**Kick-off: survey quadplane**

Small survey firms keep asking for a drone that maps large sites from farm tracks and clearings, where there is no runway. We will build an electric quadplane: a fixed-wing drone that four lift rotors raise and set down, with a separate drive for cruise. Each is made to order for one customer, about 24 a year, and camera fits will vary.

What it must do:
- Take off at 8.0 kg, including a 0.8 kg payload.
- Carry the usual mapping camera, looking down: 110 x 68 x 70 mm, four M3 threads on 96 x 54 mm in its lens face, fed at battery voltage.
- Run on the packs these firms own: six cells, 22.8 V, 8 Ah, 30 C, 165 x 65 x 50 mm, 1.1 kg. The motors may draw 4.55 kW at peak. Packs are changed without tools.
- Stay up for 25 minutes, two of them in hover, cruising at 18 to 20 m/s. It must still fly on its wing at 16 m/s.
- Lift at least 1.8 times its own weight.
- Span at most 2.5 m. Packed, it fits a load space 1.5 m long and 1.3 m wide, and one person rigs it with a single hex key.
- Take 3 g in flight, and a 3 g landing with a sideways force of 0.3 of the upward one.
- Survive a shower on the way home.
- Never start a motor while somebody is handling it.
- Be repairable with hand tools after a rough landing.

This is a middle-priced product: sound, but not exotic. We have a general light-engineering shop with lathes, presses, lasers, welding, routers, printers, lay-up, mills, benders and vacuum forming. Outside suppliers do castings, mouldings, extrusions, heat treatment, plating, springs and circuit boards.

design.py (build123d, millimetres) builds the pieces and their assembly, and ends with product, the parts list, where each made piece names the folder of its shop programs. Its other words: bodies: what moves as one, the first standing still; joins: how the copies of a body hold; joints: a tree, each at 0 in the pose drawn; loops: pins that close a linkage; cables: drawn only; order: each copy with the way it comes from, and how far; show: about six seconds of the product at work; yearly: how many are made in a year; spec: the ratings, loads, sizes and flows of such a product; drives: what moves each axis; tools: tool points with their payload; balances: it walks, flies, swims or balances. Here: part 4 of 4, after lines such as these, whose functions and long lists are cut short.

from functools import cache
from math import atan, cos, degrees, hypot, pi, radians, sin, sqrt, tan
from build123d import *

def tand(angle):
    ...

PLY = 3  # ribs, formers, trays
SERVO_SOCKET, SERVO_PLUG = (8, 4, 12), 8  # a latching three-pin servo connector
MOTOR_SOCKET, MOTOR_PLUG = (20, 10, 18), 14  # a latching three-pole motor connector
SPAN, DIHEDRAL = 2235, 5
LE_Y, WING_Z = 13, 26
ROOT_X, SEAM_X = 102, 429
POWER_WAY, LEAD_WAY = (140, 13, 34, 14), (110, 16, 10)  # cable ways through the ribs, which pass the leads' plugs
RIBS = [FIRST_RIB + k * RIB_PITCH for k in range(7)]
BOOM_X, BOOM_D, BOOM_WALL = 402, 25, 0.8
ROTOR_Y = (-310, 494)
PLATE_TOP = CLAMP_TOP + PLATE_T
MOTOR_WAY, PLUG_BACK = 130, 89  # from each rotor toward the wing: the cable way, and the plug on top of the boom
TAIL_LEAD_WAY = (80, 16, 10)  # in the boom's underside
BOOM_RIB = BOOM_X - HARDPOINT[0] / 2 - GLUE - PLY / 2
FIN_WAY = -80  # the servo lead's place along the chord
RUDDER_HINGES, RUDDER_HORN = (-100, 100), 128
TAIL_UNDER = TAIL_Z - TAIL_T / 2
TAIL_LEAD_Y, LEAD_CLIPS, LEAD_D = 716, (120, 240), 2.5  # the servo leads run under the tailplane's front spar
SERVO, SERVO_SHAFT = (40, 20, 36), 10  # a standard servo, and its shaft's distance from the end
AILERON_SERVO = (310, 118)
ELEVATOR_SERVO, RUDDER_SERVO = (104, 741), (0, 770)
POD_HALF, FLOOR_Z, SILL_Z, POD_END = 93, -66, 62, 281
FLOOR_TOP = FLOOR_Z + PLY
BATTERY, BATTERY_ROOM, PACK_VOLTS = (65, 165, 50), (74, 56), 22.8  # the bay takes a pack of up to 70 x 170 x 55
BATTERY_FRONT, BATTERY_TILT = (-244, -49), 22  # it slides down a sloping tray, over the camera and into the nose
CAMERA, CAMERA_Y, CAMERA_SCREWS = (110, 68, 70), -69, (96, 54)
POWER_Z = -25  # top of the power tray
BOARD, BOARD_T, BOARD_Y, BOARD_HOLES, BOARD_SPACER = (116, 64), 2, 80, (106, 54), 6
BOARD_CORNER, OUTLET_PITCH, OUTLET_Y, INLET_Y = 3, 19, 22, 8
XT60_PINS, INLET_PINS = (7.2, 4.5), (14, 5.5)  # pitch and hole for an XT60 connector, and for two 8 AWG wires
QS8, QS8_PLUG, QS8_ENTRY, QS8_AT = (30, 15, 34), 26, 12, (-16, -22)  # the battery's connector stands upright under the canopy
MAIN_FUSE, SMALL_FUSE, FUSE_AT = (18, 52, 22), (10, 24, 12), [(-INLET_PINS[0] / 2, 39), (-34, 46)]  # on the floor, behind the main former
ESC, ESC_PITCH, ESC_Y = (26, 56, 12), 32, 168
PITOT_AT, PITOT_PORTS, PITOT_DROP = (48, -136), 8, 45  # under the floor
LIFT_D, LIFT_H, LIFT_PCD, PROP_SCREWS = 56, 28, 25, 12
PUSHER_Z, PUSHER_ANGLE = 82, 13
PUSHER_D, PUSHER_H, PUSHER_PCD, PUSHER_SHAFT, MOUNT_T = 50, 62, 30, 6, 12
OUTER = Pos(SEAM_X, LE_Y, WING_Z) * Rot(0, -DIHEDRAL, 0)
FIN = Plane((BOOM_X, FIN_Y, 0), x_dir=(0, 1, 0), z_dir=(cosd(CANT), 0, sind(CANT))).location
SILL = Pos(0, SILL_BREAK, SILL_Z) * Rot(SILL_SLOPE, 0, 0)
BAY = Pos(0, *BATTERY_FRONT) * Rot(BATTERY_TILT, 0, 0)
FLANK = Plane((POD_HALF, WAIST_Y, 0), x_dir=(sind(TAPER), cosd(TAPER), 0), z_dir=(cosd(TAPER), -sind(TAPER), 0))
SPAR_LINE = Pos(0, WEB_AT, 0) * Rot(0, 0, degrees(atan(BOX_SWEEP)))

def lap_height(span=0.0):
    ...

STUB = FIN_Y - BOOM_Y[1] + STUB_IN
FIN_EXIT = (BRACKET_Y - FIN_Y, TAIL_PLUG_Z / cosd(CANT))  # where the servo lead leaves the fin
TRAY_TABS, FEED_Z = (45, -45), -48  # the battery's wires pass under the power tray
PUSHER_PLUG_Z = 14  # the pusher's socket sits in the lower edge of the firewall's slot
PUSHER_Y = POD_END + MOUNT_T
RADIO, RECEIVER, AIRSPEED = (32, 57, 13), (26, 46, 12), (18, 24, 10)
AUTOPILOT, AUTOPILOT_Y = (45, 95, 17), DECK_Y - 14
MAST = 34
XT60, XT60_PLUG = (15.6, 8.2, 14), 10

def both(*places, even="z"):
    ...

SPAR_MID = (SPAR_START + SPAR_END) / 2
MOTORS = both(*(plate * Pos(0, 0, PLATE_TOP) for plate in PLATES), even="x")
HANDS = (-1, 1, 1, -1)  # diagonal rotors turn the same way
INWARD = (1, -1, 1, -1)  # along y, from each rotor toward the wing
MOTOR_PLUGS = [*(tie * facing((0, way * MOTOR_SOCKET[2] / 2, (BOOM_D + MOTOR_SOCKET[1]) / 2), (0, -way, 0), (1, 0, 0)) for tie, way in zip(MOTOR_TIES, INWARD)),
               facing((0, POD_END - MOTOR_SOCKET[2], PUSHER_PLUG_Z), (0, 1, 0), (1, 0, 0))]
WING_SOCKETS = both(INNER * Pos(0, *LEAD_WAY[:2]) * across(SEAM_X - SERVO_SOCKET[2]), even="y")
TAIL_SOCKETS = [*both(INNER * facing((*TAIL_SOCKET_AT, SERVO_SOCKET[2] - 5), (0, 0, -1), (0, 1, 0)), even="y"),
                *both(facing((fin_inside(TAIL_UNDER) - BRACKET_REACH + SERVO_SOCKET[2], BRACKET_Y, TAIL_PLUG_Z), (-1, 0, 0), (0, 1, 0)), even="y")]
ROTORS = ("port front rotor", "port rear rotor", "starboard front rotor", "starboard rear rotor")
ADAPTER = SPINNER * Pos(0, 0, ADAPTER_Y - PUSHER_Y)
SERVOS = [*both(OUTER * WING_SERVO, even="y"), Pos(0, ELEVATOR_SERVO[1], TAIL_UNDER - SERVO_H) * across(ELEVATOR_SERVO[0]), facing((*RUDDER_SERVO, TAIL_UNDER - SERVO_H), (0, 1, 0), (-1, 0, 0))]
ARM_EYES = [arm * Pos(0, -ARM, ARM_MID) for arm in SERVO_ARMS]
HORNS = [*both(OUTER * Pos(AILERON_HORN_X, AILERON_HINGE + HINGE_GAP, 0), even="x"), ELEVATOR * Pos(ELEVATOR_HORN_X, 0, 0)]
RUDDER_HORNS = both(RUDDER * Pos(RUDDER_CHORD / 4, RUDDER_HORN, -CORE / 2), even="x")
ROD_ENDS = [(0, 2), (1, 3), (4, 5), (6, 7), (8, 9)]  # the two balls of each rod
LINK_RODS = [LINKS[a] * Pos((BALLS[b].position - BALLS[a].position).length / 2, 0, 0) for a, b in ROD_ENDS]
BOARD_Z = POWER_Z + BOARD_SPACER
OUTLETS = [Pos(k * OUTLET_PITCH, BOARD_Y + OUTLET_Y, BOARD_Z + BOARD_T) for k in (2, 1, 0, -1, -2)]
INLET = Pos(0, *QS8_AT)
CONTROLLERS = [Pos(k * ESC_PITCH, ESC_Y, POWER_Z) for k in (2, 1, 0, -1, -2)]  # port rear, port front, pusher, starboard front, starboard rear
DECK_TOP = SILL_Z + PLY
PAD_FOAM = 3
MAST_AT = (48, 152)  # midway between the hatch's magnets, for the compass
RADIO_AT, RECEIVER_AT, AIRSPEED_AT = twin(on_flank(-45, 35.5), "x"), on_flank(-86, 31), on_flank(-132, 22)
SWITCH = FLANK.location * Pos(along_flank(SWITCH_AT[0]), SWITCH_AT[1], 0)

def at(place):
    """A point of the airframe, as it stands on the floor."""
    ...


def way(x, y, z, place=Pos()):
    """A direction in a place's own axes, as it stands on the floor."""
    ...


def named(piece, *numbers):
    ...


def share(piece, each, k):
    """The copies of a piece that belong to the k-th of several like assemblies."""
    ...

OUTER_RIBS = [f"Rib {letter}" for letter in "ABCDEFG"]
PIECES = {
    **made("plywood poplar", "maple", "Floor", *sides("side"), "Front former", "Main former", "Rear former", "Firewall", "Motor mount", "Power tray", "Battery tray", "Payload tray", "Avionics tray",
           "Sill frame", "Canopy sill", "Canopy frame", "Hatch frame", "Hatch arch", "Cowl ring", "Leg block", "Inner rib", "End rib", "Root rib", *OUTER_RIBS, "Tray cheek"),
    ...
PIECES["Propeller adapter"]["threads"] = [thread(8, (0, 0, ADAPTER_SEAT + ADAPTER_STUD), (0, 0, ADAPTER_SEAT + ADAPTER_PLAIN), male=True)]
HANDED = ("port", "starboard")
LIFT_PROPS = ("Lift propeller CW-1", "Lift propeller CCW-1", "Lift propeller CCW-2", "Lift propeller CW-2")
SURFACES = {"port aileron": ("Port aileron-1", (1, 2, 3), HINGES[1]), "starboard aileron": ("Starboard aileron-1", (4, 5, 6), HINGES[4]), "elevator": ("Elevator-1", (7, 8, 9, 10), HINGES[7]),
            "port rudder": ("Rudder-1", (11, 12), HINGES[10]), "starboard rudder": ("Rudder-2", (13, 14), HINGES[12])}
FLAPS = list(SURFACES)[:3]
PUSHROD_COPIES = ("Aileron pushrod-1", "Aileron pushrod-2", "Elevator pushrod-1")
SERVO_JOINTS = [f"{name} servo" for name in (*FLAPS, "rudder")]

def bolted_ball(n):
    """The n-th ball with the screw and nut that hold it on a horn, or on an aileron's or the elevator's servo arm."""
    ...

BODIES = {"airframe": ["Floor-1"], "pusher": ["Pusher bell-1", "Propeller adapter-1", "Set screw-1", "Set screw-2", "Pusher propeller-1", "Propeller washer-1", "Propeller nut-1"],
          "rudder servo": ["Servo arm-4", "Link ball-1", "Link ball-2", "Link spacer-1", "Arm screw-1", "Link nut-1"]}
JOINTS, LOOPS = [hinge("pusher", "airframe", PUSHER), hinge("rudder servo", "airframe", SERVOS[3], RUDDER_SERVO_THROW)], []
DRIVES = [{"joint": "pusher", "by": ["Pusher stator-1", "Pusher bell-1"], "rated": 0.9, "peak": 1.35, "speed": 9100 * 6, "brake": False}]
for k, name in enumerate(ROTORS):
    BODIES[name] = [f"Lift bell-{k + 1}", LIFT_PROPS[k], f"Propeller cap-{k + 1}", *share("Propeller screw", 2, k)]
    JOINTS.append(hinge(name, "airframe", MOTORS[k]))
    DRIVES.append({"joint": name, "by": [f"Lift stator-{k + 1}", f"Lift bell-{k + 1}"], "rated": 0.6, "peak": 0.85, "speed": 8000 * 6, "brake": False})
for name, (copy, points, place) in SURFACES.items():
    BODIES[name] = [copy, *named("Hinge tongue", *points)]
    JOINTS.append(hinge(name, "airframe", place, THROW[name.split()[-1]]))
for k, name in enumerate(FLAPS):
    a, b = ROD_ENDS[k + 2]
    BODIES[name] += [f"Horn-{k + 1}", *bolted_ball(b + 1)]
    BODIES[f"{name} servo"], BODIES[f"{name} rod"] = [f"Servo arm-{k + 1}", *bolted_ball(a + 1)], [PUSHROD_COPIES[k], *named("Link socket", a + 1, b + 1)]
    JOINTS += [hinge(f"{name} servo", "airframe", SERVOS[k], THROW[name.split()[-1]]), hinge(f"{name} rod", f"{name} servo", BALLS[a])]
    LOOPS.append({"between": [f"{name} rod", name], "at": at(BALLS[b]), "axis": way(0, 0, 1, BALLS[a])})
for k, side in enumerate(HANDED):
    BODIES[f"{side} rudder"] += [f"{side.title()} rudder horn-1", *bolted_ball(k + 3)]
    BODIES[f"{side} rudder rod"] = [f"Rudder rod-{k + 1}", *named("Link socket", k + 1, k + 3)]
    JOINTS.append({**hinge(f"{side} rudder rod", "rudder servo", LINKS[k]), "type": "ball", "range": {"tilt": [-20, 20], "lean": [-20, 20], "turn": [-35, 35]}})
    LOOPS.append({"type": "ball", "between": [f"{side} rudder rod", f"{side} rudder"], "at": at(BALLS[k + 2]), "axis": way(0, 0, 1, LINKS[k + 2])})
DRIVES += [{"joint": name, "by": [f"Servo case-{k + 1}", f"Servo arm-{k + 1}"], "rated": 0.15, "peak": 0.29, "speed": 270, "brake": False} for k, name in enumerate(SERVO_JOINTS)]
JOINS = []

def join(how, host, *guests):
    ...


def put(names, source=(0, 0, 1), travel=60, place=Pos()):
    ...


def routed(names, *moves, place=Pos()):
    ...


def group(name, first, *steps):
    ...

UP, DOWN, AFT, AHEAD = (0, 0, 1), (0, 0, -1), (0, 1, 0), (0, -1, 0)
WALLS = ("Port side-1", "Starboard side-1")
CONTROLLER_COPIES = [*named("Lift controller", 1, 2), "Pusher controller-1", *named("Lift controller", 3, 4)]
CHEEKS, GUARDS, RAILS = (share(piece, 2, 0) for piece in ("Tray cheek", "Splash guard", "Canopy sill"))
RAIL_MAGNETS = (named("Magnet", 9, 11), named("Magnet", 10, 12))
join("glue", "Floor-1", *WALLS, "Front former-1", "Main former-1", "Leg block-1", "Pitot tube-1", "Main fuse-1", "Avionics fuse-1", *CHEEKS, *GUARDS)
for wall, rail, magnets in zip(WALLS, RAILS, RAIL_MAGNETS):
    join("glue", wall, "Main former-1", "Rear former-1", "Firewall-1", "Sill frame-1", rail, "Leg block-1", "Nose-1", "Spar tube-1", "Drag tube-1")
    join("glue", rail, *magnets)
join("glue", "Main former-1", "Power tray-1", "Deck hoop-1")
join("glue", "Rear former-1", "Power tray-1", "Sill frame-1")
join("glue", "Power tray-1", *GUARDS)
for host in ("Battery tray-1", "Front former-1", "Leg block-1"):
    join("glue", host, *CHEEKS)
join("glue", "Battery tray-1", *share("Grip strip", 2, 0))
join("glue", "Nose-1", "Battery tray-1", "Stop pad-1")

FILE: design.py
join("glue", "Socket holder-1", "Battery socket-1")
join("glue", "Firewall-1", "Motor mount-1", "Motor socket-5")
join("glue", "Sill frame-1", *share("Magnet", 4, 0))
join("glue", "Hatch frame-1", "Hatch-1", "Hatch arch-1", "Hatch arch-2", *share("Magnet", 4, 1))
join("glue", "Canopy frame-1", "Canopy-1", *share("Magnet", 4, 3))
join("glue", "Cowl ring-1", "Cowl-1")
join("glue", "Nose leg-1", "Foot-1")
for n in (1, 2, 3, 4, 9, 10, 11, 12):
    join("magnet", f"Magnet-{n}", f"Magnet-{n + 4}")
for k, host in enumerate(("Floor-1", "Power tray-1", "Sill frame-1", "Cowl ring-1")):
    join("press", host, *share("T-nut", 4, k))

ORDER = [
    {"put": ["Floor-1"]},
    put(["Front former-1", "Leg block-1", *share("T-nut", 4, 0)]), put(CHEEKS, UP, 70), put(["Main fuse-1", "Avionics fuse-1"]),
    group("main former", "Main former-1", put("Socket holder-1", AHEAD, 20), put(share("Holder screw", 4, 0), AFT, 20), put("Battery socket-1", UP, 40)),
    group("power bay", "Power tray-1", put(share("T-nut", 4, 1), DOWN, 20), put("@main former", AHEAD, 20), put("Rear former-1", AFT, 20)),
    put("@power bay", UP, 130), put(CONTROLLER_COPIES + share("Board spacer", 4, 0), UP, 120),
    group("power board", "Power board-1", put(share("Outlet socket", 5, 0), UP, 20)), put("@power board", UP, 160), put(share("Board screw", 4, 0), UP, 25),
    put(GUARDS[0], (1, 0, 0), 40), put(GUARDS[1], (-1, 0, 0), 40),
    put(WALLS[0], (1, 0, 0)), put("Firewall-1", AFT), put(WALLS[1], (-1, 0, 0)),
    put("Motor mount-1", AFT, 30), group("nose", "Nose-1", put("Stop pad-1", AFT, 120, BAY)), put("@nose", UP, 200),
    group("battery tray", "Battery tray-1", put(share("Grip strip", 2, 0), UP, 10, BAY)), routed(["@battery tray"], (0, 90, 0), (0, 0, 130), place=BAY),
    group("sill", "Sill frame-1", put(share("T-nut", 4, 2) + share("Magnet", 4, 0), DOWN, 20)), put("@sill", UP, 90),
    *(step for side, rail, magnets in zip(HANDED, RAILS, RAIL_MAGNETS) for step in (group(f"{side} sill", rail, put(magnets, UP, 20, SILL)), put(f"@{side} sill", UP, 110))), put("Deck hoop-1", UP, 90),
    put("Nose leg-1", DOWN, 30), put("Foot-1", (1, 0, 0), 40), put("Leg clamp-1", DOWN, 150), put(share("Leg screw", 4, 0), DOWN, 30),
    put(["Spar tube-1", "Drag tube-1"], (1, 0, 0), 2 * SEAM_X),
]


CRADLE_COPIES = ("Port servo hatch-1", "Starboard servo hatch-1", "Servo cradle-1", "Servo cradle-2")


def servo_group(k):
    return group(SERVO_JOINTS[k], CRADLE_COPIES[k], put([f"Servo case-{k + 1}", f"Servo arm-{k + 1}"], UP, 50, SERVOS[k]), put(share("Servo screw", 4, k), UP, 25, SERVOS[k]))


def hinged(name, host, *more):
    """A surface with its hinge points glued in, then pushed home from behind."""
    copy, points, place = SURFACES[name]
    join("glue", copy, *named("Hinge tongue", *points))
    join("glue", host, *named("Hinge fork", *points))
    return [group(name, copy, *(put([f"Hinge tongue-{n}", f"Hinge fork-{n}"], (-1, 0, 0), 20, place) for n in points), *more), put(f"@{name}", (1, 0, 0), 30, place)]


def ball_link(name, rod, k):
    """The k-th rod with a ball link screwed on to each end and locked."""
    a, b = (named("Link socket", n + 1) + named("Link ball", n + 1) for n in ROD_ENDS[k])
    join("glue", rod, a[0], b[0])
    return group(f"{name} link", a, put(rod, (1, 0, 0), 20, LINK_RODS[k]), put(b, (1, 0, 0), 20, LINK_RODS[k]))


def linkage(k):
    """The horn, and the link that is bolted to it and to the servo's arm."""
    join("glue", SURFACES[FLAPS[k]][0], f"Horn-{k + 1}")
    _, screws, nuts = zip(*(bolted_ball(n + 1) for n in ROD_ENDS[k + 2]))
    return [put(f"Horn-{k + 1}", DOWN, 30, HORNS[k]), ball_link(FLAPS[k], PUSHROD_COPIES[k], k + 2), put(f"@{FLAPS[k]} link", UP, 20, ARM_EYES[k]),
            put(screws, UP, 20, ARM_EYES[k]), put(nuts, DOWN, 6, ARM_EYES[k])]


OUTER_PANELS = []
for k, side in enumerate(HANDED):
    n, Side, out = k + 1, side.title(), 1 - 2 * k
    panel, fin = both(OUTER, even="x")[k], both(FIN)[k]
    one = lambda *pieces: [f"{piece}-{n}" for piece in pieces]
    own = lambda *pieces: [f"{Side} {piece}-1" for piece in pieces]

    # the inner panel, framed on its flat lower skin; it is slid on open, bonded to both tubes at every rib and pinned, and only then sheeted
    ribs, caps = share("Inner rib", 5, k), share("Inner cap", 2, k)
    join("glue", f"Inner lower skin-{n}", *one("Inner leading edge", "End rib", "Boom pad"), caps[0], *ribs, *share("Hardpoint", 2, k))
    join("glue", f"Inner web-{n}", *caps, *ribs)
    join("glue", f"Inner upper skin-{n}", *one("Inner leading edge", "End rib"), caps[1], *ribs)
    join("glue", f"Inner rear skin-{n}", *one("End rib"), *ribs)
    join("glue", "Spar tube-1", *one("End rib", "Joiner"), *ribs)
    join("glue", f"Lock plug-{n}", *one("Joiner", "Lock nut"))
    join("glue", "Drag tube-1", *ribs)
    join("glue", f"{Side} fairing-1", WALLS[k], ribs[0])
    join("glue", f"Boom pad-{n}", *one("Wear plate"))
    join("glue", f"Wear plate-{n}", *one("Cable grommet"))
    for rib in (ribs[-1], f"End rib-{n}"):
        join("glue", rib, *share("Hardpoint", 2, k))
    join("glue", f"End rib-{n}", *one("Wing socket"))
    join("glue", f"Tail socket-{n}", ribs[-1], *one("Inner lower skin"))
    join("glue", f"Joiner dowel-{n}", "Spar tube-1", *one("Joiner", "Inner web"))
    for m in (2 * k, 2 * k + 1):
        join("press", f"Hardpoint-{m + 1}", *share("T-nut", 2, 8 + m))
        ORDER.append(group(f"hardpoint {m + 1}", f"Hardpoint-{m + 1}", put(share("T-nut", 2, 8 + m), UP, 15)))
    ORDER += [
        put(own("fairing"), (out, 0, 0), 350),
        group(f"{side} inner panel", f"Inner lower skin-{n}", put([caps[0], *one("Inner leading edge")]), put(ribs + one("End rib")),
              put(f"@hardpoint {2 * k + 1}"), put(f"@hardpoint {2 * k + 2}"), put(one("Inner web")),
              put(caps[1]), put(one("Wing socket"), (out, 0, 0), 20), put(one("Tail socket"), DOWN, 20), put(one("Boom pad"), DOWN, 20), put(one("Wear plate"), DOWN, 20),
              put(one("Cable grommet"), DOWN, 20)),
        put(f"@{side} inner panel", (out, 0, 0), 340),
        group(f"{side} lock", f"Lock plug-{n}", put(one("Lock nut"), UP, 15, panel)), group(f"{side} joiner", f"Joiner-{n}", put(f"@{side} lock", (out, 0, 0), 40, panel)),
        put(f"@{side} joiner", (out, 0, 0), 170), put(one("Joiner dowel"), AFT, 40), put(one("Inner upper skin")), put(one("Inner rear skin")),
    ]

    # the boom with its fin, rudder and two lift motors; the screws of its split clamps draw it tight under the wing
    halves, keyed_halves, washers = share("Boom clamp", 9, k), share("Keyed clamp", 3, k), share("Clamp washer", 12, k)
    join("glue", f"Fin core-{n}", *one("Fin outer skin", "Fin inner skin", "Fin leading edge"))
    join("glue", f"Stub bush-{n}", *one("Boom", "Fin stub", "Stub dowel"))
    join("glue", f"Fin stub-{n}", *one("Fin outer skin", "Fin inner skin"), *share("Stub filler", 2, k))
    join("glue", f"Fin inner skin-{n}", *one("Tail bracket"), share("Stub filler", 2, k)[1])
    join("glue", f"Fin outer skin-{n}", share("Stub filler", 2, k)[0])
    join("glue", f"Rudder-{n}", *own("rudder horn"))
    join("press", f"Boom-{n}", *one("Boom plug"))
    join("glue", f"Tail bracket-{n}", f"Tail socket-{n + 2}")
    join("glue", f"Boom-{n}", *one("Boom grommet", "Lead grommet"), *share("Motor grommet", 2, k))
    ORDER += [
        group(f"{side} fin", f"Fin core-{n}", put(one("Fin outer skin"), (0, 0, out), 20, fin), put(one("Fin inner skin"), (0, 0, -out), 20, fin), put(one("Fin leading edge"), AHEAD, 20),
              put(one("Tail bracket"), (0, 0, -out), 20, fin), put(f"Tail socket-{n + 2}", DOWN, 15)),
        group(f"{side} boom", f"Boom-{n}", put(one("Boom plug"), AHEAD, 20), put(one("Stub bush"), AFT, 70), put(one("Fin stub"), AFT, 70), put(one("Stub dowel"), DOWN, 30),
              put(one("Boom grommet") + share("Motor grommet", 2, k), UP, 10), put(one("Lead grommet"), DOWN, 10), put(halves[:3] + keyed_halves, UP, 20)),
        put(f"@{side} boom", DOWN, 60), put(halves[7:], DOWN, 20), put(washers[8:], DOWN, 10), put(share("Boom screw", 4, k), DOWN, 60), put(one("Tail plug"), DOWN, 15),
        put(f"@{side} fin", AFT, 130), put(share("Stub filler", 2, k), AFT, 80),
        *hinged(f"{side} rudder", f"Fin core-{n}", put(own("rudder horn"), DOWN, 20, RUDDER_HORNS[k])),
    ]
    for m in (2 * k, 2 * k + 1):
        ORDER += [group(f"{ROTORS[m]} drive", f"Motor plate-{m + 1}", put([f"Lift stator-{m + 1}", f"Lift bell-{m + 1}"]), put(share("Motor screw", 4, m), DOWN, 20)), put(f"@{ROTORS[m]} drive"),
                  put(f"Motor socket-{m + 1}", UP, 15), {"put": [f"Cable tie-{m + 1}"], "in_place": "tied"}, put(f"Motor plug-{m + 1}", UP, 15, MOTOR_PLUGS[m])]
        join("tie", f"Cable tie-{m + 1}", f"Boom-{n}", f"Motor socket-{m + 1}")
    ORDER += [put(share("Plate screw", 8, k)), put(halves[3:7], DOWN, 25), put(washers[:8], DOWN, 10), put(share("Plate nut", 8, k), DOWN, 20)]

    # the outer panel, which plugs on to the joiner and is locked by one screw
    ribs, caps = one(*OUTER_RIBS), share("Outer cap", 2, k)
    join("glue", f"Outer lower skin-{n}", *own("leading edge"), *one("Root rib", "Lock block", "Rear spar", "Lower film"), caps[0], *ribs)
    join("glue", f"Outer web-{n}", *caps, *ribs)
    join("glue", f"{Side} upper skin-1", *own("leading edge", "upper film"), caps[1], *ribs[:5])
    join("glue", f"{Side} end skin-1", *own("leading edge"), *ribs[5:])
    join("glue", f"Joiner socket-{n}", *ribs[:3])
    join("glue", f"Outer drag tube-{n}", *ribs[:3], *one("Drag tube nose"))
    join("glue", f"Sub-spar-{n}", *ribs[1:3], *one("Servo rail"))
    join("glue", f"Servo bearer-{n}", ribs[3], *one("Sub-spar", "Servo rail"))
    join("glue", f"Servo rail-{n}", caps[0])
    join("press", f"Servo rail-{n}", *share("Hatch nut", 3, k)[:2])
    join("press", f"Servo bearer-{n}", share("Hatch nut", 3, k)[2])
    join("glue", ribs[6], *own("tip"))
    OUTER_PANELS += [
        servo_group(k),
        group(f"{side} outer panel", f"Outer lower skin-{n}", put([caps[0], *own("leading edge"), *one("Lock block", "Sub-spar")], UP, 50, panel), put(ribs + one("Root rib"), UP, 50, panel),
              put(one("Outer web", "Rear spar"), UP, 50, panel), put(caps[1], UP, 30, panel), put(one("Joiner socket", "Outer drag tube"), (-out, 0, 0), 350, panel),
              put(one("Drag tube nose"), (-out, 0, 0), 20, panel), put(one("Servo rail"), UP, 40, panel), put(one("Servo bearer"), UP, 40, panel), put(share("Hatch nut", 3, k), UP, 20, panel),
              put(own("upper skin"), UP, 50, panel), put(own("end skin"), UP, 50, panel), put(own("tip"), (out, 0, 0), 30, panel), put(own("upper film"), UP, 30, panel), put(one("Lower film"), DOWN, 30, panel),
              put(f"@{SERVO_JOINTS[k]}", DOWN, 40, panel), put(share("Hatch screw", 3, k), DOWN, 25, panel), *hinged(f"{side} aileron", f"Rear spar-{n}"), *linkage(k)),
        put(one("Aileron plug"), (out, 0, 0), 15), put(f"@{side} outer panel", (out, 0, 0), 180, panel), put(one("Lock screw"), DOWN, 35, panel),
    ]

join("glue", "Tailplane core-1", "Tailplane upper skin-1", "Tailplane lower skin-1", "Tailplane leading edge-1")
join("glue", "Tailplane lower skin-1", *CRADLE_COPIES[2:], *share("Lead clip", 4, 0))
ORDER += [
    servo_group(2), servo_group(3),
    group("tailplane", "Tailplane core-1", put("Tailplane upper skin-1", UP, 20), put("Tailplane lower skin-1", DOWN, 20), put("Tailplane leading edge-1", AHEAD, 20),
          put(f"@{SERVO_JOINTS[2]}", DOWN, 40), put(f"@{SERVO_JOINTS[3]}", DOWN, 40), put(share("Lead clip", 4, 0), DOWN, 10), *hinged("elevator", "Tailplane core-1"), *linkage(2)),
    put("@tailplane", UP, 70), put(share("Bracket screw", 4, 0), DOWN, 25), put("Link spacer-1", AHEAD, 10),
]
for k, side in enumerate(HANDED):
    ORDER += [put(f"Tail plug-{k + 3}", UP, 15, TAIL_SOCKETS[k + 2]), ball_link(f"{side} rudder", f"Rudder rod-{k + 1}", k),
              put(f"@{side} rudder link", (AFT, AHEAD)[k], 160), put(f"Horn screw-{k + 1}", DOWN, 25), put(f"Link nut-{k + 2}", UP, 6)]
ORDER += [put("Arm screw-1", AFT, 30), put("Link nut-1", AHEAD, 10), *OUTER_PANELS]

for k in range(4):
    join("glue", f"Lift stator-{k + 1}", *share("Motor screw", 4, k))
    join("glue", f"Lift bell-{k + 1}", *share("Propeller screw", 2, k))
join("glue", "Pusher stator-1", *share("Pusher screw", 4, 0))
join("glue", "Propeller adapter-1", *share("Set screw", 2, 0))
for n, screw_copy in enumerate(("Arm screw-1", *share("Horn screw", 8, 0)), 1):
    join("glue", screw_copy, f"Link nut-{n}")
for n in range(1, 9):
    join("glue", f"Boom screw-{n}", f"T-nut-{16 + n}")
for n in range(1, 7):
    join("glue", f"Hatch screw-{n}", f"Hatch nut-{n}")

AVIONICS = ["Autopilot pad-1", "Satellite receiver-1"]
join("glue", "Power tray-1", *CONTROLLER_COPIES)
join("glue", "Avionics tray-1", *AVIONICS)
join("glue", "Autopilot pad-1", "Autopilot-1")
join("glue", WALLS[0], "Safety switch-1", "Control receiver-1", "Airspeed sensor-1")
join("glue", WALLS[1], "Telemetry radio-1")
join("solder", "Power board-1", *share("Outlet socket", 5, 0))

for fixed, loose, count in (("Battery socket", "Battery plug", 1), ("Outlet socket", "Controller plug", 5), ("Motor socket", "Motor plug", 5), ("Wing socket", "Aileron plug", 2), ("Tail socket", "Tail plug", 4)):
    for n in range(1, count + 1):
        join("press", f"{fixed}-{n}", f"{loose}-{n}")
for strap in named("Battery strap", 1, 2):
    join("tie", strap, "Battery-1", "Battery tray-1")

ORDER += [
    put(["Pusher stator-1", "Pusher bell-1"], AFT), routed(share("Pusher washer", 4, 0), (0, -10, 0), (0, 0, 70)), put(share("Pusher screw", 4, 0), AHEAD, 30),
    put("Propeller adapter-1", AFT, 30), put(share("Set screw", 2, 0), (0, 1, 0), 15, ADAPTER), put("Motor socket-5", AFT, 30), put("Motor plug-5", AFT, 15),
    group("cowl", "Cowl ring-1", put(share("T-nut", 4, 3), AFT, 15), put("Cowl-1", AFT, 30)), put("@cowl", AFT, 140), routed(share("Cowl screw", 4, 0), (0, -54, 0), (0, 0, 130)),
    routed(share("Controller plug", 5, 0), (0, 0, 150)),
    put("Pitot tube-1", DOWN, 30), put("Safety switch-1", UP, 25, SWITCH),
    routed(["Telemetry radio-1"], (35, -25, 0), (0, 0, 130)), routed(["Control receiver-1"], (-30, 0, 0), (0, 0, 130)), routed(["Airspeed sensor-1"], (-30, 0, 0), (0, 0, 130)),
    group("payload", "Payload tray-1", put("Camera-1", UP, 20), put(share("Bay screw", 4, 1), DOWN, 20)), put("@payload", DOWN, 90), put(share("Bay screw", 4, 0), DOWN, 20),
    group("avionics", "Avionics tray-1", put(AVIONICS, UP, 20), put("Autopilot-1", UP, 60)), put("@avionics", UP, 80), put(share("Tray screw", 4, 0), UP, 30),
    # The battery is changed with only the canopy off: it is unplugged, drawn up its tray, and lifted.
    routed(["Battery-1"], (0, 85, 0), (0, 0, 130), place=BAY), {"put": named("Battery strap", 1, 2), "in_place": "tied"}, put("Battery plug-1", UP, 40),
    group("hatch", "Hatch frame-1", put(share("Magnet", 4, 1) + share("Hatch arch", 2, 0), UP, 20), put("Hatch-1", UP, 80)), put("@hatch", UP, 80),
    group("canopy", "Canopy frame-1", put(share("Magnet", 4, 3), UP, 20, SILL), put("Canopy-1", UP, 60, SILL)), put("@canopy", UP, 110, SILL),
    put("Pusher propeller-1", AFT, 40), put("Propeller washer-1", AFT, 25), put("Propeller nut-1", AFT, 25),
    put(LIFT_PROPS, UP, 30), put(share("Propeller cap", 4, 0), UP, 20), put(share("Propeller screw", 8, 0), UP, 20),
]

# ---------------------------------------------------------------- cables
# Rails
#   22.8 V, 42 A in hover, 142 A at full lift, 199 A (25 C) for seconds with the pusher at its peak as well: battery -> QS8-S plug -> 8 AWG pair, 200 A main fuse in the red wire -> shunts on the power board
#     -> five XT60 outlets, and the camera through a 2 A fuse and an XT30 outlet, which no 5 V plug fits
#   22.8 V, under 2 A: front end of the main fuse -> 5 A fuse -> both converters on the board, which so outlive the main fuse
#   5.2 V, 3 A: first converter on the board -> autopilot, which feeds radios, satellite receiver, airspeed sensor and safety switch; the same lead carries the current and voltage signals
#   5.2 V, 3 A: second converter -> the autopilot's servo rail -> four servos, 0.7 A each at stall
# Drives
#   each lift motor, 36 A at its peak torque: 60 A controller, 14 AWG pair from its outlet, signal lead from the autopilot, three 14 AWG cores through wing and boom to a 60 A plug on top of the boom
#   pusher, 40 A, 57 A at its peak torque: 75 A controller, 12 AWG pair, signal lead, three 12 AWG wires to a 60 A plug in the firewall
#   aileron servos: three-core leads through the ribs, with a plug at each panel joint; a service loop in the root bay lets the panel or the servo's hatch be drawn off first
#   elevator servo to port, rudder servo to starboard: through the ribs to a plug under the wing, through boom and fin to a plug on the tail bracket, and on under the tailplane
# Stop: the safety switch blocks all motor signals at the autopilot, and the battery plug, under the canopy, cuts every drive. There are no brakes or encoders.


def lead(diameter, finish, *corners):
    """A cable along straight runs, bent at a little over three diameters."""
    corners = [c.position if isinstance(c, Location) else Vector(c) for c in corners]
    ways = [(b - a).normalized() for a, b in zip(corners, corners[1:])]
    points = [(corners[0], ways[0])]
    for corner, before, after in zip(corners[1:], ways, ways[1:]):
        reach = 3.15 * diameter * tand(before.get_angle(after) / 2)
        points += [(corner - before * reach, before), (corner + after * reach, after)]
    points.append((corners[-1], ways[-1]))
    points = [points[0], *(b for a, b in zip(points, points[1:]) if (b[0] - a[0]).length > 0.5)]
    return {"d": diameter, "finish": finish, "through": [["airframe", at(point), way(*heading)] for point, heading in points]}


def on_side(out, *corners):
    return [Vector(out * v.X, v.Y, v.Z) for v in (c.position if isinstance(c, Location) else Vector(c) for c in corners)]


RED, BLACK, SIGNAL = "red silicone", "black silicone", "#d9772b plastic"
BOARD_TOP, ESC_Z = BOARD_Z + BOARD_T, POWER_Z + ESC[2] / 2
ESC_IN, ESC_OUT = ESC_Y - ESC[1] / 2, ESC_Y + ESC[1] / 2
PILOT_FRONT, PILOT_BACK, PILOT_Z = AUTOPILOT_Y - AUTOPILOT[1] / 2, AUTOPILOT_Y + AUTOPILOT[1] / 2, DECK_TOP + PAD_FOAM + AUTOPILOT[2] / 2
WAY_Y, WAY_Z = LE_Y + POWER_WAY[0], WING_Z + POWER_WAY[1]
LEAD_Y, LEAD_Z = LE_Y + LEAD_WAY[0], WING_Z + LEAD_WAY[1]
BOARD_LEADS = {"autopilot": (-44, -20), "servos": (44, -20), "camera": (-26, -26)}  # their sockets on the board
AWG = {8: 6.5, 12: 4.4, 14: 3.4}  # across the silicone
BATTERY_END, OUTLET_END = (BAY * Pos(0, BATTERY[1], 30)).position, BOARD_TOP + XT60[2] + XT60_PLUG
SERVICE_LOOP = [(19, 168, 11), (35, 168, 11), (35, 108, 15), (51, 108, 15), (51, 168, 11), (67, 168, 11), (67, *LEAD_WAY[:2])]  # 200 mm of spare lead


def plug_end(socket_at, socket_size, long):
    return (socket_at * Pos(0, 0, socket_size[2] + long)).position


CABLES = []
for x, finish in ((-INLET_PINS[0] / 2, RED), (INLET_PINS[0] / 2, BLACK)):
    across_by, (y, z) = Vector(x, 0, 0), QS8_AT
    down, up = [(x, y, z), (x, y, FEED_Z)], [(x, BOARD_Y + INLET_Y, FEED_Z), (x, BOARD_Y + INLET_Y, BOARD_Z)]
    fuse_ends = [(x, FUSE_AT[0][1] + s * MAIN_FUSE[1] / 2, FEED_Z) for s in (-1, 1)]
    runs = [[*down, fuse_ends[0]], [fuse_ends[1], *up]] if finish == RED else [down + up]
    CABLES += [lead(AWG[8], finish, BATTERY_END + across_by, (x, y, BATTERY_END.Z + (y - BATTERY_END.Y) * tand(BATTERY_TILT)), plug_end(INLET, QS8, QS8_PLUG) + across_by),
               *(lead(AWG[8], finish, *run) for run in runs)]
(x, y), z = FUSE_AT[1], FLOOR_TOP + SMALL_FUSE[2] / 2  # from the main fuse's front end to the converters
CABLES += [lead(2, RED, (FUSE_AT[0][0] - MAIN_FUSE[0] / 2, y - 24, z), (x, y - 24, z), (x, y - SMALL_FUSE[1] / 2, z)),
           lead(2, RED, (x, y + SMALL_FUSE[1] / 2, z), (x, y + 28, z), (x, y + 28, BOARD_Z))]
for k, (outlet, esc) in enumerate(zip(OUTLETS, CONTROLLERS)):
    a, b, y, pin = outlet.position.X, esc.position.X, outlet.position.Y, (2 - k) * 3.5
    gauge, top, far, near = (12, 36, 31, 21) if k == 2 else (14, 19, 24, 26)
    for x, finish in ((XT60_PINS[0] / 2, RED), (-XT60_PINS[0] / 2, BLACK)):
        CABLES.append(lead(AWG[gauge], finish, (a + x, y, OUTLET_END), (a + x, y, top), (b + x, y + far, top), (b + x, y + near, ESC_Z), (b + x, ESC_IN, ESC_Z)))
    CABLES.append(lead(2, SIGNAL, (b - 11, ESC_OUT, ESC_Z + 3), (b - 11, 232, ESC_Z + 3), (b - 11, 232, 12), (pin, 232, 46), (pin, 232, PILOT_Z + 4), (pin, PILOT_BACK, PILOT_Z + 4)))
for x in (-5.5, 0, 5.5):
    y, z = POD_END - MOTOR_SOCKET[2], PUSHER_PLUG_Z
    CABLES += [lead(AWG[12], BLACK, (x, ESC_OUT, ESC_Z), (x, 212, ESC_Z), (x, y - 15, z), (x, y, z)),
               lead(AWG[12], BLACK, (x, POD_END + MOTOR_PLUG, z), (x, POD_END + MOTOR_PLUG + 24, z), (x, PUSHER_Y + 3, PUSHER_Z - PUSHER_PCD / 2 - 7))]
for out in (1, -1):
    for rotor, x, inward in zip(ROTOR_Y, (ESC_PITCH, 2 * ESC_PITCH), INWARD):
        y, plug_z = WAY_Y - 10 * inward, MOTOR_PLUGS[0].position.Z
        near = lambda along, z, aside=0.0: (BOOM_X + aside, rotor + along * inward, z)
        CABLES.append(lead(7.5, BLACK, *on_side(out, (x, ESC_OUT, ESC_Z), (x, 220, ESC_Z), (x, 220, 50), (x, y, WAY_Z + 1), (BOOM_X, y, WAY_Z + 1), (BOOM_X, y, -7.5), (BOOM_X, y - 31 * inward, -7.5),
                                                (BOOM_X, y - 55 * inward, 3), near(MOTOR_WAY + 12, 3), near(MOTOR_WAY - 14, plug_z), near(PLUG_BACK + MOTOR_SOCKET[2], plug_z))))
        for x in (-4, 0, 4):
            CABLES.append(lead(AWG[14], BLACK, *on_side(out, near(PLUG_BACK - MOTOR_PLUG, plug_z, x), near(64, plug_z, x), near(48, PLATE_TOP + 6, x), near(LIFT_PCD / 2 + 7, PLATE_TOP + 3, x))))
    source = lambda x, y: [(x, PILOT_BACK, PILOT_Z), (x, 227, PILOT_Z), (x, 227, 54), (x + 30, y, 54), (80, y, LEAD_Z)]
    CABLES.append(lead(LEAD_D, SIGNAL, *on_side(out, *source(17, LEAD_Y + 2.5), (BOOM_RIB + 10, LEAD_Y + 2.5, LEAD_Z), (BOOM_X, LEAD_Y, LEAD_Z), WING_SOCKETS[0])))
    CABLES.append(lead(LEAD_D, SIGNAL, *on_side(out, plug_end(WING_SOCKETS[0], SERVO_SOCKET, SERVO_PLUG), (SEAM_X + 17.5, LEAD_Y, LEAD_Z), *(OUTER * Pos(corner) for corner in SERVICE_LOOP),
                                                OUTER * Pos(RIBS[2], LEAD_WAY[0], LEAD_WAY[1] + 1), OUTER * Pos(AILERON_SERVO[0] - SERVO[2], LEAD_WAY[0] + 1, LEAD_WAY[1] + 2))))
    x, y, _ = TAIL_SOCKETS[0].position
    CABLES.append(lead(LEAD_D, SIGNAL, *on_side(out, *source(12, y), (x, y, LEAD_Z), TAIL_SOCKETS[0])))
    CABLES.append(lead(LEAD_D, SIGNAL, *on_side(out, plug_end(TAIL_SOCKETS[0], SERVO_SOCKET, SERVO_PLUG), (x, y, -24), (BOOM_X, TAIL_LEAD_WAY[0], -24), (BOOM_X, TAIL_LEAD_WAY[0], -5),
                                                (BOOM_X - 7.5, TAIL_LEAD_WAY[0] + 14, -2), (BOOM_X - 7.5, 600, -2), FIN * Pos(-STUB - 15, 0, -5.7), FIN * Pos(FIN_WAY - 15, 0, -5.7), FIN * Pos(FIN_WAY, 0, 0.5),
                                                FIN * Pos(FIN_WAY, RUDDER_HINGES[1] + 12, 0), FIN * Pos(FIN_EXIT[0], FIN_EXIT[1] - 20, 0), FIN * Pos(*FIN_EXIT, 0), TAIL_SOCKETS[2])))
    start, z = plug_end(TAIL_SOCKETS[2], SERVO_SOCKET, SERVO_PLUG), TAIL_UNDER - LEAD_D / 2
    if out > 0:
        x, y = ELEVATOR_SERVO[0] - SERVO[2] + 5, ELEVATOR_SERVO[1] - SERVO_SHAFT
        ending = [(x + 24, TAIL_LEAD_Y, z), (x, TAIL_LEAD_Y, z - 7), (x, y, z - 7)]
    else:
        x, y = RUDDER_SERVO[0] + SERVO[0] - SERVO_SHAFT, RUDDER_SERVO[1] - SERVO[2] + 5
        ending = [(x + 40, TAIL_LEAD_Y, z), (x + 16, y, z - 7), (x, y, z - 7)]
    CABLES.append(lead(LEAD_D, SIGNAL, *on_side(out, start, start - Vector(20, 0, 0), (LEAD_CLIPS[1] + 30, TAIL_LEAD_Y, z), *ending)))
for name, pin in (("autopilot", -12), ("servos", 12)):
    x, y = BOARD_LEADS[name][0], BOARD_Y + BOARD_LEADS[name][1]
    CABLES.append(lead(3, RED, (x, y, BOARD_TOP), (x, y, PILOT_Z), (pin, PILOT_FRONT - 14, PILOT_Z), (pin, PILOT_FRONT, PILOT_Z)))
x, y = BOARD_LEADS["camera"][0], BOARD_Y + BOARD_LEADS["camera"][1]
CAMERA_BACK, SOCKETS_Z = CAMERA_Y + CAMERA[1] / 2, PILOT_Z + AUTOPILOT[2] / 2 - 3
AIRSPEED_FOOT = (AIRSPEED_AT * Pos(0, 0, AIRSPEED[2] / 2)).position - Vector(0, 0, AIRSPEED[0] / 2)
CABLES += [
    lead(3, RED, (x, y, BOARD_TOP), (x, y, -3), (x, CAMERA_BACK, -3)),
    lead(2, SIGNAL, (0, PILOT_FRONT, PILOT_Z), (0, 50, PILOT_Z), (24, 40, -3), (24, CAMERA_BACK, -3)),
    lead(2, SIGNAL, SWITCH * Pos(0, 0, -PLY - 9), SWITCH * Pos(0, 0, -PLY - 22), (50, 40, 36), (5, 56, PILOT_Z + 4), (5, PILOT_FRONT, PILOT_Z + 4)),
]
for aft in (0, PITOT_PORTS):  # the hoses for total and static pressure
    (x, y), port = PITOT_AT, AIRSPEED_FOOT + FLANK.x_dir * (aft - PITOT_PORTS / 2)
    CABLES.append(lead(4, "clear silicone", (x, y + aft, FLOOR_TOP + 8), (x, y + aft, -30), port + Vector(0, 0, -15), port))
for start, corners, (x, y, z) in (
        (AIRSPEED_AT * Pos(0, 0, AIRSPEED[2]), [AIRSPEED_AT * Pos(0, 0, AIRSPEED[2] + 9), (50, -80, 12), (54, 36, 26)], (13, -29.5, 99)),
        (RECEIVER_AT * Pos(0, RECEIVER[1] / 2, 6), [RECEIVER_AT * Pos(0, RECEIVER[1] / 2 + 10, 6), (60, 36, 26)], (13, -38.5, 95)),
        (RADIO_AT * Pos(0, RADIO[1] / 2, 7), [RADIO_AT * Pos(0, RADIO[1] / 2 + 6, 7), (-62, 2, 33), (-60, 36, 30)], (-13, -29.5, 95))):
    rise = (corners[-1][0], 48)
    CABLES.append(lead(2, SIGNAL, start, *corners, (*rise, z), (x, AUTOPILOT_Y + y, z), (x, AUTOPILOT_Y + y, SOCKETS_Z)))
CABLES.append(lead(2.5, BLACK, (MAST_AT[0] - 24, MAST_AT[1], DECK_TOP + MAST + 4), (13, MAST_AT[1], DECK_TOP + MAST + 4), (13, AUTOPILOT_Y + 34.5, DECK_TOP + MAST + 4), (13, AUTOPILOT_Y + 34.5, SOCKETS_Z)))


def spin(lift, pusher):
    return {**{name: lift * hand for name, hand in zip(ROTORS, HANDS)}, "pusher": pusher}


def steer(roll, pitch, yaw):
    return dict(zip(SERVO_JOINTS, (roll, roll, pitch, yaw)))  # the aileron servos face opposite ways: one aileron rises as the other falls


product = {
    "name": "Twin-boom quadplane VTOL drone",
    "yearly": 24,
    "pieces": PIECES,
    "bodies": BODIES,
    "joins": JOINS,
    "joints": JOINTS,
    "loops": LOOPS,
    "drives": DRIVES,
    # The aircraft is balanced with 0.8 kg in the bay and is not flown with less: a lighter payload is made up with weights on the payload tray.
    "tools": [{"on": "Payload tray-1", "at": at((0, CAMERA_Y, FLOOR_Z)), "payload_kg": 0.8}],
    "balances": True,
    "cables": CABLES,
    "order": ORDER,
    "show": [
        {"move": steer(20, 20, 20), "seconds": 0.6},
        {"move": steer(-20, -20, -20), "seconds": 0.8},
        {"move": {**steer(0, 0, 0), **spin(360, 0)}, "seconds": 0.8},
        {"move": spin(1800, 0), "seconds": 1.4, "steady": True},
        {"move": {**spin(2880, 1080), **steer(0, 10, 0)}, "seconds": 1.2, "steady": True},
        {"move": {"pusher": 2520, **steer(15, -8, 12)}, "seconds": 1.2, "steady": True},
    ],
    "spec": {
        "size": [SPAN, None, None],
        "grams": 8000,
        "volts": PACK_VOLTS,
        "watts": 4550,  # all five motors at their peak
        "loads": [  # full throttle; a landing at 3 g, with drift; each outer panel's lift at 3 g
            *({"on": f"Motor plate-{k + 1}", "newtons": 44, "way": way(*UP), "at": at(motor)} for k, motor in enumerate(MOTORS)),
            {"on": "Foot-1", "newtons": 150, "way": way(*UP)},
            {"on": "Foot-1", "newtons": 157, "way": way(0.3, 0, 1)},
            *({"on": f"Outer web-{k + 1}", "newtons": 60, "way": way(*UP), "at": at(place)} for k, place in enumerate(both(OUTER * SPAR_LINE * Pos(SPAR_MID, 0, lap_height(SPAR_MID))))),
        ],
    },
}
